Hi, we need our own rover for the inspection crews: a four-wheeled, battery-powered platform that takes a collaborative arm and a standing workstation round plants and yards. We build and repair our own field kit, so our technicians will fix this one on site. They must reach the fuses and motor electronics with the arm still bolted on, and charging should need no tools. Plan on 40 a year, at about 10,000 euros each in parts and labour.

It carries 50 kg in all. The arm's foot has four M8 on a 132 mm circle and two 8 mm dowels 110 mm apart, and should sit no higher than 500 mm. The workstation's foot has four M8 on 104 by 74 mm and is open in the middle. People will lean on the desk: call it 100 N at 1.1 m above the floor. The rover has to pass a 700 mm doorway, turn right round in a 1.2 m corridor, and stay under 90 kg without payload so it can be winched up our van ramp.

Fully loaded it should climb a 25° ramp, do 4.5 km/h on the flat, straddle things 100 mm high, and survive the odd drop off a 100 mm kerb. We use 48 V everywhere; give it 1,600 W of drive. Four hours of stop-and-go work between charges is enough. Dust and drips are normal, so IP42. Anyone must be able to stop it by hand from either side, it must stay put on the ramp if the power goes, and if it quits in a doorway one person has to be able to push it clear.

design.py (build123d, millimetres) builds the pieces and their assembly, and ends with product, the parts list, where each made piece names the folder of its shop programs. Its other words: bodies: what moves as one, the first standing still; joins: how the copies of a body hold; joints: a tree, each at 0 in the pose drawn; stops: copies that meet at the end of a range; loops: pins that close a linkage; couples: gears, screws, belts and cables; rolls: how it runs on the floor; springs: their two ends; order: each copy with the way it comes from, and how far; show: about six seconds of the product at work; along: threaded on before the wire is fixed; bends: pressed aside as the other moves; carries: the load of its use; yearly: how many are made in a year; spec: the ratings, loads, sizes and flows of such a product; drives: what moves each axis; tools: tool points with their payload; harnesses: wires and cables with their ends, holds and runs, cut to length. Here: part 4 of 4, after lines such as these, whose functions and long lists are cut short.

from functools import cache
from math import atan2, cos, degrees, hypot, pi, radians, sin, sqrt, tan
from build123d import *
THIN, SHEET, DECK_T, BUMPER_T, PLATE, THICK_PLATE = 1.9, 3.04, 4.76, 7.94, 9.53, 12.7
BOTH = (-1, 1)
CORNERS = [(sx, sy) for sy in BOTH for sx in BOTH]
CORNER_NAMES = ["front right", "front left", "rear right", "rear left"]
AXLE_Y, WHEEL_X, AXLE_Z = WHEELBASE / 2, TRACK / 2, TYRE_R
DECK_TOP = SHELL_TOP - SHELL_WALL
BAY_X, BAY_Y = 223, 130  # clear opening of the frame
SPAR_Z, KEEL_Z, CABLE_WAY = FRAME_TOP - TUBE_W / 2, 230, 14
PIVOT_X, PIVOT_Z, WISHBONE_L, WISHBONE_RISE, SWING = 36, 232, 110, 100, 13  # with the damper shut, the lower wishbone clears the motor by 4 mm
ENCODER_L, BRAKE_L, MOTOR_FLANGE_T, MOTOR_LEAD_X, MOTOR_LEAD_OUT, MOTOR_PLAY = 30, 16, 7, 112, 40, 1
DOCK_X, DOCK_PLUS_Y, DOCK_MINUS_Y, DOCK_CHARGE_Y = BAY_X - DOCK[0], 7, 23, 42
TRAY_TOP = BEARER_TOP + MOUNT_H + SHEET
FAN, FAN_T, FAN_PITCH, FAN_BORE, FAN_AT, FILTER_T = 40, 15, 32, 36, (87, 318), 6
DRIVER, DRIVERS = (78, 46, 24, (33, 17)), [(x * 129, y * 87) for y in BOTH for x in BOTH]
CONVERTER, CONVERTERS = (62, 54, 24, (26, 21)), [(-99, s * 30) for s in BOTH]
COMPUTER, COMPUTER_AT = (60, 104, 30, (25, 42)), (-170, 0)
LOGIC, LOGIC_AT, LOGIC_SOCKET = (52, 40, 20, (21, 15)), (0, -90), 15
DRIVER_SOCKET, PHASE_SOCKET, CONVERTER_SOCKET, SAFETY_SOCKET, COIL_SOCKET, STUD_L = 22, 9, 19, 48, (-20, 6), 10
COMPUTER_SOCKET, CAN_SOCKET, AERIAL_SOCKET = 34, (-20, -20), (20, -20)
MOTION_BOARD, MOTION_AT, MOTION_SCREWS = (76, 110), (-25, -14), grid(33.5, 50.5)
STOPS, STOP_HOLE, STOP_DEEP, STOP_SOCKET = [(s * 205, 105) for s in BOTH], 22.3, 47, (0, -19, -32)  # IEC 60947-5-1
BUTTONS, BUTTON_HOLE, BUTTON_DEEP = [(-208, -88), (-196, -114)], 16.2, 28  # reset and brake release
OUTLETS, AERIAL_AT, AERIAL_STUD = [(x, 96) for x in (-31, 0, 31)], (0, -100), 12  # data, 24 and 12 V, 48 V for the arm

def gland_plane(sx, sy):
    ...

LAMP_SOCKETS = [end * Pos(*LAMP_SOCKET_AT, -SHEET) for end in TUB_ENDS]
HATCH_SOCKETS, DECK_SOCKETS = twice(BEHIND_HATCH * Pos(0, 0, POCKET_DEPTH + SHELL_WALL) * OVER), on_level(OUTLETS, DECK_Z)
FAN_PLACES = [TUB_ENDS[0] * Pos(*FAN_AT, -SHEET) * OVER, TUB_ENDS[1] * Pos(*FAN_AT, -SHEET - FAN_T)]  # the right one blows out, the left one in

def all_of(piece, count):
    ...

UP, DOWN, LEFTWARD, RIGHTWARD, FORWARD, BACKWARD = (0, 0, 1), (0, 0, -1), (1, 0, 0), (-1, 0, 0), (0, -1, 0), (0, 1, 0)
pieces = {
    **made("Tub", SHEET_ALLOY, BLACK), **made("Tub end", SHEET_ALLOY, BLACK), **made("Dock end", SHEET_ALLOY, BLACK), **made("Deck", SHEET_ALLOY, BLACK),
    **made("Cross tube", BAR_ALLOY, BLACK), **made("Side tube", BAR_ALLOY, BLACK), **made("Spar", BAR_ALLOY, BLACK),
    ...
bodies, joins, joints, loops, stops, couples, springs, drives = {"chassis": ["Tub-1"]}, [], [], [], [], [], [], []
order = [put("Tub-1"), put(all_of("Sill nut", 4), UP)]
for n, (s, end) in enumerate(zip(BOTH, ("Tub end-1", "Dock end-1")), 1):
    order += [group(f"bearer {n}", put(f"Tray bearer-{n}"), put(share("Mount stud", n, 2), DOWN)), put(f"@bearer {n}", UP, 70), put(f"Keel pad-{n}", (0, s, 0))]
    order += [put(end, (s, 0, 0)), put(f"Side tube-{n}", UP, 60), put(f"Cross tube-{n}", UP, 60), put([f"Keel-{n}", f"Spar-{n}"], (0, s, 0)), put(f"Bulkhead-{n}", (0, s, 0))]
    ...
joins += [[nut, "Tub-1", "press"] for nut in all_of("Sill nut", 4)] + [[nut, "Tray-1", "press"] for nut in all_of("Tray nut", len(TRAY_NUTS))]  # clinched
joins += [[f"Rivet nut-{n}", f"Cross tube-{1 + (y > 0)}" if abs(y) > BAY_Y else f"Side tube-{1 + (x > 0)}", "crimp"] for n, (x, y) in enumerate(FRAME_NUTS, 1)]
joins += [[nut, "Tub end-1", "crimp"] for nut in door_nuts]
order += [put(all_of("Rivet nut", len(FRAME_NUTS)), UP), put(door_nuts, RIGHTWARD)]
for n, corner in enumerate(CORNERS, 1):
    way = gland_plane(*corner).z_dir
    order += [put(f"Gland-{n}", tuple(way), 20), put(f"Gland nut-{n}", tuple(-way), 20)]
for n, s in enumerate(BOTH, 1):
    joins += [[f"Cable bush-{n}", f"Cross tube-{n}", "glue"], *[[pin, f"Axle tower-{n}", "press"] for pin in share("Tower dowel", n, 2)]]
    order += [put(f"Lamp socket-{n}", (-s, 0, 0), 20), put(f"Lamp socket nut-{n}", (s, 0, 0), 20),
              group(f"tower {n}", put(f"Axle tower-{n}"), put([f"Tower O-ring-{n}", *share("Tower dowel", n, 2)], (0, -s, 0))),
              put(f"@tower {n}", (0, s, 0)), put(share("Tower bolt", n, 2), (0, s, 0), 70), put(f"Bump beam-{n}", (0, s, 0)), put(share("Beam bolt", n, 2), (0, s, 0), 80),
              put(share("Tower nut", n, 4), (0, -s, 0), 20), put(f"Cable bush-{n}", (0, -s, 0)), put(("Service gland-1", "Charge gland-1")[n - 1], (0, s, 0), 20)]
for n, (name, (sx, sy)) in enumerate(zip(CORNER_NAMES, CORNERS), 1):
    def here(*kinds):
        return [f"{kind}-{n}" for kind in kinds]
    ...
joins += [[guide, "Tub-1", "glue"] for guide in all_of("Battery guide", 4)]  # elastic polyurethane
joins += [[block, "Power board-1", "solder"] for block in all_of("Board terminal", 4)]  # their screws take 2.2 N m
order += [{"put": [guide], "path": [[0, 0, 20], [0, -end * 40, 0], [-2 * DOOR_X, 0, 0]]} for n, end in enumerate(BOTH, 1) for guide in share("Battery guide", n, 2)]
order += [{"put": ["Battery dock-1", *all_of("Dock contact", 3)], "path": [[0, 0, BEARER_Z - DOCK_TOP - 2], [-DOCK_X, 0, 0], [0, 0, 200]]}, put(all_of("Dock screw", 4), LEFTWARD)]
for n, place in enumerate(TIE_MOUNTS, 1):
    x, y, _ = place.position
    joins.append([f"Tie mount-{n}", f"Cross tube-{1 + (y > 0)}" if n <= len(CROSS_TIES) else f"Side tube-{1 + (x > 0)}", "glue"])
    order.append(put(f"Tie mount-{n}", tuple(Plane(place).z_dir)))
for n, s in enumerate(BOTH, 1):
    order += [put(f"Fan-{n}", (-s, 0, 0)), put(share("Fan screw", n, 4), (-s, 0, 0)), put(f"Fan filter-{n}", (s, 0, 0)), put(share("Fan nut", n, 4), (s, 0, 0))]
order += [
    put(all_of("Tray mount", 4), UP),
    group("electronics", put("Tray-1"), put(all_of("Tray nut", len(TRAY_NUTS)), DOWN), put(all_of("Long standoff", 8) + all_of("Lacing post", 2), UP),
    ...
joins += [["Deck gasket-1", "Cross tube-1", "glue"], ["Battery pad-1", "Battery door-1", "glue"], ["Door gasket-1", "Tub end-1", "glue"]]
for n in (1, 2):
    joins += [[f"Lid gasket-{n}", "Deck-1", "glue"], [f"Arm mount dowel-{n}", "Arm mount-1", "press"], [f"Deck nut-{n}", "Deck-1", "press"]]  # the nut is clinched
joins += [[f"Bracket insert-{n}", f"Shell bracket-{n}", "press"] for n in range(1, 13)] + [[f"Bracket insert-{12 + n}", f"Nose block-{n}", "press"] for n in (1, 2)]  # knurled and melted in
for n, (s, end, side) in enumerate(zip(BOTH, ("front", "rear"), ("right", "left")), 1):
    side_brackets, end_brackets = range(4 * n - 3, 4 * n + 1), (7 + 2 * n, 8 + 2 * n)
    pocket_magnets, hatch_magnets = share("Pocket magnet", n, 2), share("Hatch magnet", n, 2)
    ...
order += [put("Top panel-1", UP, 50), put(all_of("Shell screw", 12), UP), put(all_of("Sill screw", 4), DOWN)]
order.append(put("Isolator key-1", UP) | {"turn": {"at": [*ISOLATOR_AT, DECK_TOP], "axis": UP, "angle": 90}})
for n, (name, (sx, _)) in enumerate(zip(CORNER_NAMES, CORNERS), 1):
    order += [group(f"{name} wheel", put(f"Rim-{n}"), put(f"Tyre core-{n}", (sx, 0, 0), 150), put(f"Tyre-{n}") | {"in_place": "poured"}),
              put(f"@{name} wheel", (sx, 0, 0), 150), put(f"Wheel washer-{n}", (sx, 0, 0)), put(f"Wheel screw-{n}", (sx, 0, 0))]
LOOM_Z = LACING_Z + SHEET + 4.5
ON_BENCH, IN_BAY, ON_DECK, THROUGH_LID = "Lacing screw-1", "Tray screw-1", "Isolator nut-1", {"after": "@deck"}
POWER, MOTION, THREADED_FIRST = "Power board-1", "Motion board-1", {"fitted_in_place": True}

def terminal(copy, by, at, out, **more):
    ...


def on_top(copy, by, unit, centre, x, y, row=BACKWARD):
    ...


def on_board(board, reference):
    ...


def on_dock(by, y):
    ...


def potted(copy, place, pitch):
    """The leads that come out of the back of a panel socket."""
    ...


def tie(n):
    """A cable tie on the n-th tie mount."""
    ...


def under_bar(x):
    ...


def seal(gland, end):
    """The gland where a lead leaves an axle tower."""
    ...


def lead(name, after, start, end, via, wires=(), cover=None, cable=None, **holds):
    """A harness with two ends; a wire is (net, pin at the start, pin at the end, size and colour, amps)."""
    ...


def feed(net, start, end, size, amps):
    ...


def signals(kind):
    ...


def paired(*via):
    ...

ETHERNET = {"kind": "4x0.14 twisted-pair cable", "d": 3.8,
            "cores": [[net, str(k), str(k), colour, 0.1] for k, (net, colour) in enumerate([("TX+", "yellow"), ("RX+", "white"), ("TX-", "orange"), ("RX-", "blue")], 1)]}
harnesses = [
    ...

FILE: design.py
    {"name": "Payload loom", "after": ON_DECK,
     "ends": {"outlet": potted("Payload socket-1", DECK_SOCKETS[1], 3.2),
              **{f"{volts} V": on_top(f"Converter {volts} V-1", "Mini-Fit 2x2", CONVERTER, at, -CONVERTER_SOCKET, 0) | THROUGH_LID | {"amps": 13}  # high-current contacts
                 for volts, at in zip((24, 12), CONVERTERS)}},
     "holds": {"fork": {"at": [-78, 58, 356], "along": [-0.6, -0.8, 0]}, "tie": under_bar(-98) | THROUGH_LID},
     "runs": [{"via": ["outlet", 112, [-25, 84, 356], "fork"], "cover": "braid"}, paired("fork", 65, "12 V"), paired("fork", 78, [-82, 18, 358], "tie", 62, [-116, -12, 358], "24 V")],
     "wires": [[net, f"{volts} V.{pin}", f"outlet.{k}", f"AWG16 {colour} silicone", 10]
               for k, (net, volts, pin, colour) in enumerate([("OUT_24V", 24, 1, "red"), ("GND", 12, 2, "black"), ("GND", 24, 2, "black"), ("OUT_12V", 12, 1, "yellow")], 1)]},
    lead("Data lead", ON_DECK, on_top("Computer-1", "JST XH 4", COMPUTER, COMPUTER_AT, 0, COMPUTER_SOCKET, LEFTWARD) | THROUGH_LID, potted("Service socket-2", DECK_SOCKETS[0], 1),
         [148, [-155, 72, 372], "tie", 105, [-52, 108, 348]], cable=ETHERNET, tie=tie(9) | THROUGH_LID),
    lead("Aerial lead", ON_DECK, on_top("Computer-1", "SMA", COMPUTER, COMPUTER_AT, *AERIAL_SOCKET) | THROUGH_LID, terminal("Aerial-1", "lead", (*AERIAL_AT, DECK_TOP - AERIAL_STUD), DOWN),
         [150, [-142, -55, 376], "tie", 115], cable={"kind": "coax", "d": 2.5}, tie=tie(8) | THROUGH_LID),
    lead("Service lead", IN_BAY, on_top("Computer-1", "JST XH 4", COMPUTER, COMPUTER_AT, 0, -COMPUTER_SOCKET, LEFTWARD) | THREADED_FIRST, potted("Service socket-1", HATCH_SOCKETS[0], 1),
         [185, [-150, -50, 366], "tie", 248, [0, -BAY_Y, SPAR_Z], "seal", 125, [30, -350, 368], [30, -350, 335]], cable=ETHERNET, tie=tie(6), seal=seal("Service gland-1", -1)),
    {"name": "Charge lead", "after": IN_BAY,
     "ends": {"dock": on_dock("XT30", DOCK_CHARGE_Y) | THREADED_FIRST, "pilot": on_board(MOTION, "J18") | THREADED_FIRST, "socket": potted("Charge socket-1", HATCH_SOCKETS[1], 3.2)},
     "holds": {"first": tie(7), "last": tie(5), "seal": seal("Charge gland-1", 1)},
     "runs": [paired("dock", 150, [200, 56, 338], [172, 95, 372], "first", 86, "last"), ["pilot", 175, [-5, 50, 376], [66, 100, 380], "last"],
              {"via": ["last", 255, [0, BAY_Y, SPAR_Z], "seal", 125, [30, 350, 368], [30, 350, 335], "socket"], "cover": "sleeve"}],
     "wires": [*feed("CHARGE", "dock", "socket", "AWG16", 10), ["PILOT", "pilot.1", "socket.3", "AWG24 white", 0.1]]},
    *[lead(f"Lamp lead {n}", f"Lamp screw-{2 * n}", on_board(f"Lamp board-{n}", "J1") | {"out": [-s, 0, 0]},
           terminal(f"Lamp socket-{n}", "M8 3", (place * Pos(0, 0, 13)).position, (s, 0, 0), exit=[0, s, 0], after=f"@{side} flank") | THREADED_FIRST,
           [135, [s * 244, s * 38, 335]], signals("lamp"), "sleeve")
      for n, (s, side, place) in enumerate(zip(BOTH, ("right", "left"), LAMP_SOCKETS), 1)],
]

# Feed looms: from the power board along the cross tubes to the far driver and the converters; the near driver has a short lead
for k, (s, end, volts) in enumerate(zip(BOTH, ("Front", "Rear"), (24, 12))):
    far, near = 2 * k + 1, 2 * k + 2
    harnesses.append(lead(f"Driver feed {near}", ON_BENCH, on_board(POWER, f"J{near}"), on_top(f"Servo driver-{near}", "XT30", DRIVER, DRIVERS[near - 1], -DRIVER_SOCKET, 0), [62], cover="bonded")
                     | {"wires": feed(f"DRIVE{near}", "a", "b", "AWG16", 9)})
    ends = {"drive": on_board(POWER, f"J{far}"), "driver": on_top(f"Servo driver-{far}", "XT30", DRIVER, DRIVERS[far - 1], DRIVER_SOCKET, 0),
            "supply": on_board(POWER, f"J{5 + k}"), "converter": on_top(f"Converter {volts} V-1", "XT30", CONVERTER, CONVERTERS[k], CONVERTER_SOCKET, 0)}
    runs = [paired("drive", 125, [112, s * 85, 372], "first"), paired("supply", 145, [124, s * 95, 368], "first"), {"via": ["first", 96, "last"], "cover": "braid"},
            paired("last", 85, "driver"), paired("last", 120, [-76, s * 90, 348], "converter")]
    wires = feed(f"DRIVE{far}", "drive", "driver", "AWG16", 9) + feed(f"DCDC{volts}", "supply", "converter", "AWG18", (5.4, 2.7)[k])
    if s < 0:
        ends |= {"control": on_board(POWER, "J8"), "logic": on_top("Logic converter-1", "XT30", LOGIC, LOGIC_AT, LOGIC_SOCKET, 0)}
        runs += [paired("control", 150, [132, s * 102, 364], "first"), paired("first", 60, "logic")]
        wires += feed("LOGIC", "control", "logic", "AWG18", 1.8)
    harnesses.append({"name": f"{end} feed loom", "after": IN_BAY, "ends": ends, "holds": {"first": tie(far), "last": tie(near)}, "runs": runs, "wires": wires})

# Side looms: from the motion board along the lacing bar, where they are tied, and on to the units of that side
for n, (s, side) in enumerate(zip(BOTH, ("Right", "Left")), 1):
    round_bar = [[[MOTION_AT[0] + s * 33, edge * 15, 364], [MOTION_AT[0] + s * 48, edge * 8, 377]] for edge in BOTH]
    # plug on the board, its kind, its way to the first tie; the far end, and the way there from the breakout
    branches = {
        "front": (2 + n, "driver", [85], on_top(f"Servo driver-{n}", "JST XH 6", DRIVER, DRIVERS[n - 1], s * DRIVER_SOCKET, 0), [122, [s * 180, -35, 374], [s * 162, -76, 356]]),
        "rear": (4 + n, "driver", [60], on_top(f"Servo driver-{n + 2}", "JST XH 6", DRIVER, DRIVERS[n + 1], s * DRIVER_SOCKET, 0), [122, [s * 180, 35, 374], [s * 162, 76, 356]]),
        "stop": (6 + n, f"stop {n}", [65, *round_bar[1]], terminal(f"Stop contacts-{n}", "Micro-Fit 2x2", Vector(*STOPS[n - 1], DECK_TOP) + STOP_SOCKET, FORWARD, row=LEFTWARD) | THROUGH_LID,
                 [70, "wall", 42]),
        "lamp": (8 + n, "lamp", [60], potted(f"Lamp socket-{n}", LAMP_SOCKETS[n - 1], 1.6), [95, [s * 203, -s * 28, 358]]),
        "fan": (10 + n, "fan", [62, *round_bar[0]], terminal(f"Fan-{n}", "lead", ((FAN_PLACES[n - 1] * Pos(0, 0, 4)).position.X, s * (FAN_AT[0] - FAN / 2), FAN_AT[1] + 12), (0, -s, 0), row=UP), [100]),
    }
    if s < 0:
        branches["computer"] = (13, "computer", [70], on_top("Computer-1", "JST XH 4", COMPUTER, COMPUTER_AT, *CAN_SOCKET), [50, [-192, -12, 358]])
    ends, runs, wires = {}, [{"via": ["first", (61, 111)[n - 1], "last", 21, "fork"], "cover": "braid"}], []
    holds = {name: {"tie": "Lacing bar-1", "at": [x, 0, LOOM_Z], "along": [s, 0, 0]} for name, x in (("first", MOTION_AT[0] + s * 70), ("last", s * 155))}
    holds |= {"fork": {"at": [s * 176, 0, LOOM_Z], "along": [s, 0, 0]}, "wall": tie(9 + n)}
    for name, (plug, kind, start, far_end, via) in branches.items():
        runs += [[f"J{plug}", *start, "first"], ["fork", *via, name]]
        ends |= {f"J{plug}": on_board(MOTION, f"J{plug}"), name: far_end}
        wires += [[net, f"J{plug}.{first}", f"{name}.{second}", *rest] for net, first, second, *rest in signals(kind)]
    if s < 0:
        ends |= {"J19": on_board(MOTION, "J19"), **{name.lower(): terminal(f"{name} button-1", "JST XH 2", (*at, DECK_TOP - BUTTON_DEEP), DOWN, row=LEFTWARD, keyed="label and length") | THROUGH_LID
                                                    for name, at in zip(("Reset", "Release"), BUTTONS)}}
        holds["buttons"] = tie(12)
        runs += [["J19", 75, "first"], ["fork", 70, "buttons"], ["buttons", 58, "reset"], ["buttons", 95, [-196, -80, 352], "release"]]
        wires += [[net, f"J19.{k}", pin, *rest] for (net, k, _, *rest), pin in zip(signals("buttons"), ("reset.1", "reset.2", "release.1", "release.2"))]
    harnesses.append({"name": f"{side} loom", "after": IN_BAY, "ends": ends, "holds": holds, "runs": runs, "wires": wires})

# Motor leads: a free S-bend from the motor up to the gland takes the wheel's travel
for n, (name, (sx, sy), (x, y)) in enumerate(zip(CORNER_NAMES, CORNERS, DRIVERS), 1):
    gland, (near, far) = gland_plane(sx, sy).offset(15), ("phases", "signals") if sx == sy else ("signals", "phases")
    harnesses.append({
        "name": f"Motor lead {name}", "after": IN_BAY,
        "ends": {"motor": terminal(f"Motor stator-{n}", "lead", (sx * MOTOR_LEAD_X, sy * (AXLE_Y - MOTOR_LEAD_OUT), AXLE_Z), (0, -sy, 0), pitch=0.7),
                 **{plug: terminal(f"Servo driver-{n}", by, (x - sx * DRIVER[0] / 2, y + s * sx * PHASE_SOCKET, TRAY_TOP + DRIVER[2] / 2), (-sx, 0, 0), row=BACKWARD) | THREADED_FIRST
                    for s, plug, by in zip(BOTH, ("signals", "phases"), ("Micro-Fit 2x3", "MR30"))}},
        "holds": {"gland": {"by": f"Gland-{n}", "at": list(gland.origin), "along": list(gland.z_dir)}, "fork": {"at": list(gland.offset(-32).origin), "along": list(gland.z_dir)}},
        "runs": [[near, 48, "fork"], [far, 59, "fork"], {"via": ["fork", 32, "gland", 240, [sx * 52, sy * 192, 275], [sx * 100, sy * 192, 195], "motor"], "cover": "sleeve"}],
        "wires": [*[[net, f"phases.{k}", f"motor.{k}", f"AWG16 {colour} silicone", 9] for k, (net, colour) in enumerate([("U", "red"), ("V", "yellow"), ("W", "blue")], 1)],
                  *[[net, f"signals.{k}", f"motor.{k + 3}", f"AWG24 {colour} silicone", 0.3] for k, (net, colour) in enumerate([("BRAKE+", "brown"), ("BRAKE-", "black")], 1)]],
        "cables": [{"kind": "4x0.14 screened robot cable", "d": 3.6, "from": "signals", "to": "motor",
                    "cores": [[net, str(k), str(k + 3), colour, 0.1] for k, (net, colour) in enumerate([("+5V", "red"), ("0V", "black"), ("DATA+", "green"), ("DATA-", "yellow")], 3)]}],
    })

product = {
    "name": "Four-wheeled rover platform",
    "yearly": 40,
    "pieces": pieces,
    "bodies": bodies,
    "joins": joins,
    "joints": joints,
    "loops": loops,
    "stops": stops,
    "springs": springs,
    "bends": [[buffer, "Deck-1"] for buffer in all_of("Buffer rubber", 4)],
    "couples": couples,
    "drives": drives,
    "tools": [{"on": "Arm mount-1", "at": [0, 0, DECK_TOP + THICK_PLATE], "payload_kg": 50}],
    "carries": [{"on": ["Arm mount-1", "Workstation mount-1"], "newtons": 490}],
    "rolls": {"along": [0, -1, 0], "wheels": [[f"{name} wheel", f"Tyre-{n}"] for n, name in enumerate(CORNER_NAMES, 1)]},
    "harnesses": harnesses,
    "order": order,
    "show": [
        {"light": True, "seconds": 0.5},
        {"move": {"roll": 500}, "seconds": 1.5},
        {"move": {"roll": 800, "front right suspension": SWING, "front left suspension": SWING}, "seconds": 1},
        {"move": {"roll": 1100, "front right suspension": 0, "front left suspension": 0, "rear right suspension": SWING, "rear left suspension": SWING}, "seconds": 1},
        {"move": {"roll": 1300, "rear right suspension": 0, "rear left suspension": 0}, "seconds": 0.8},
        {"move": {"roll": 0}, "seconds": 2},
    ],
    "spec": {"grams": 70000, "volts": 48, "watts": 1600, "ip": 42},
}
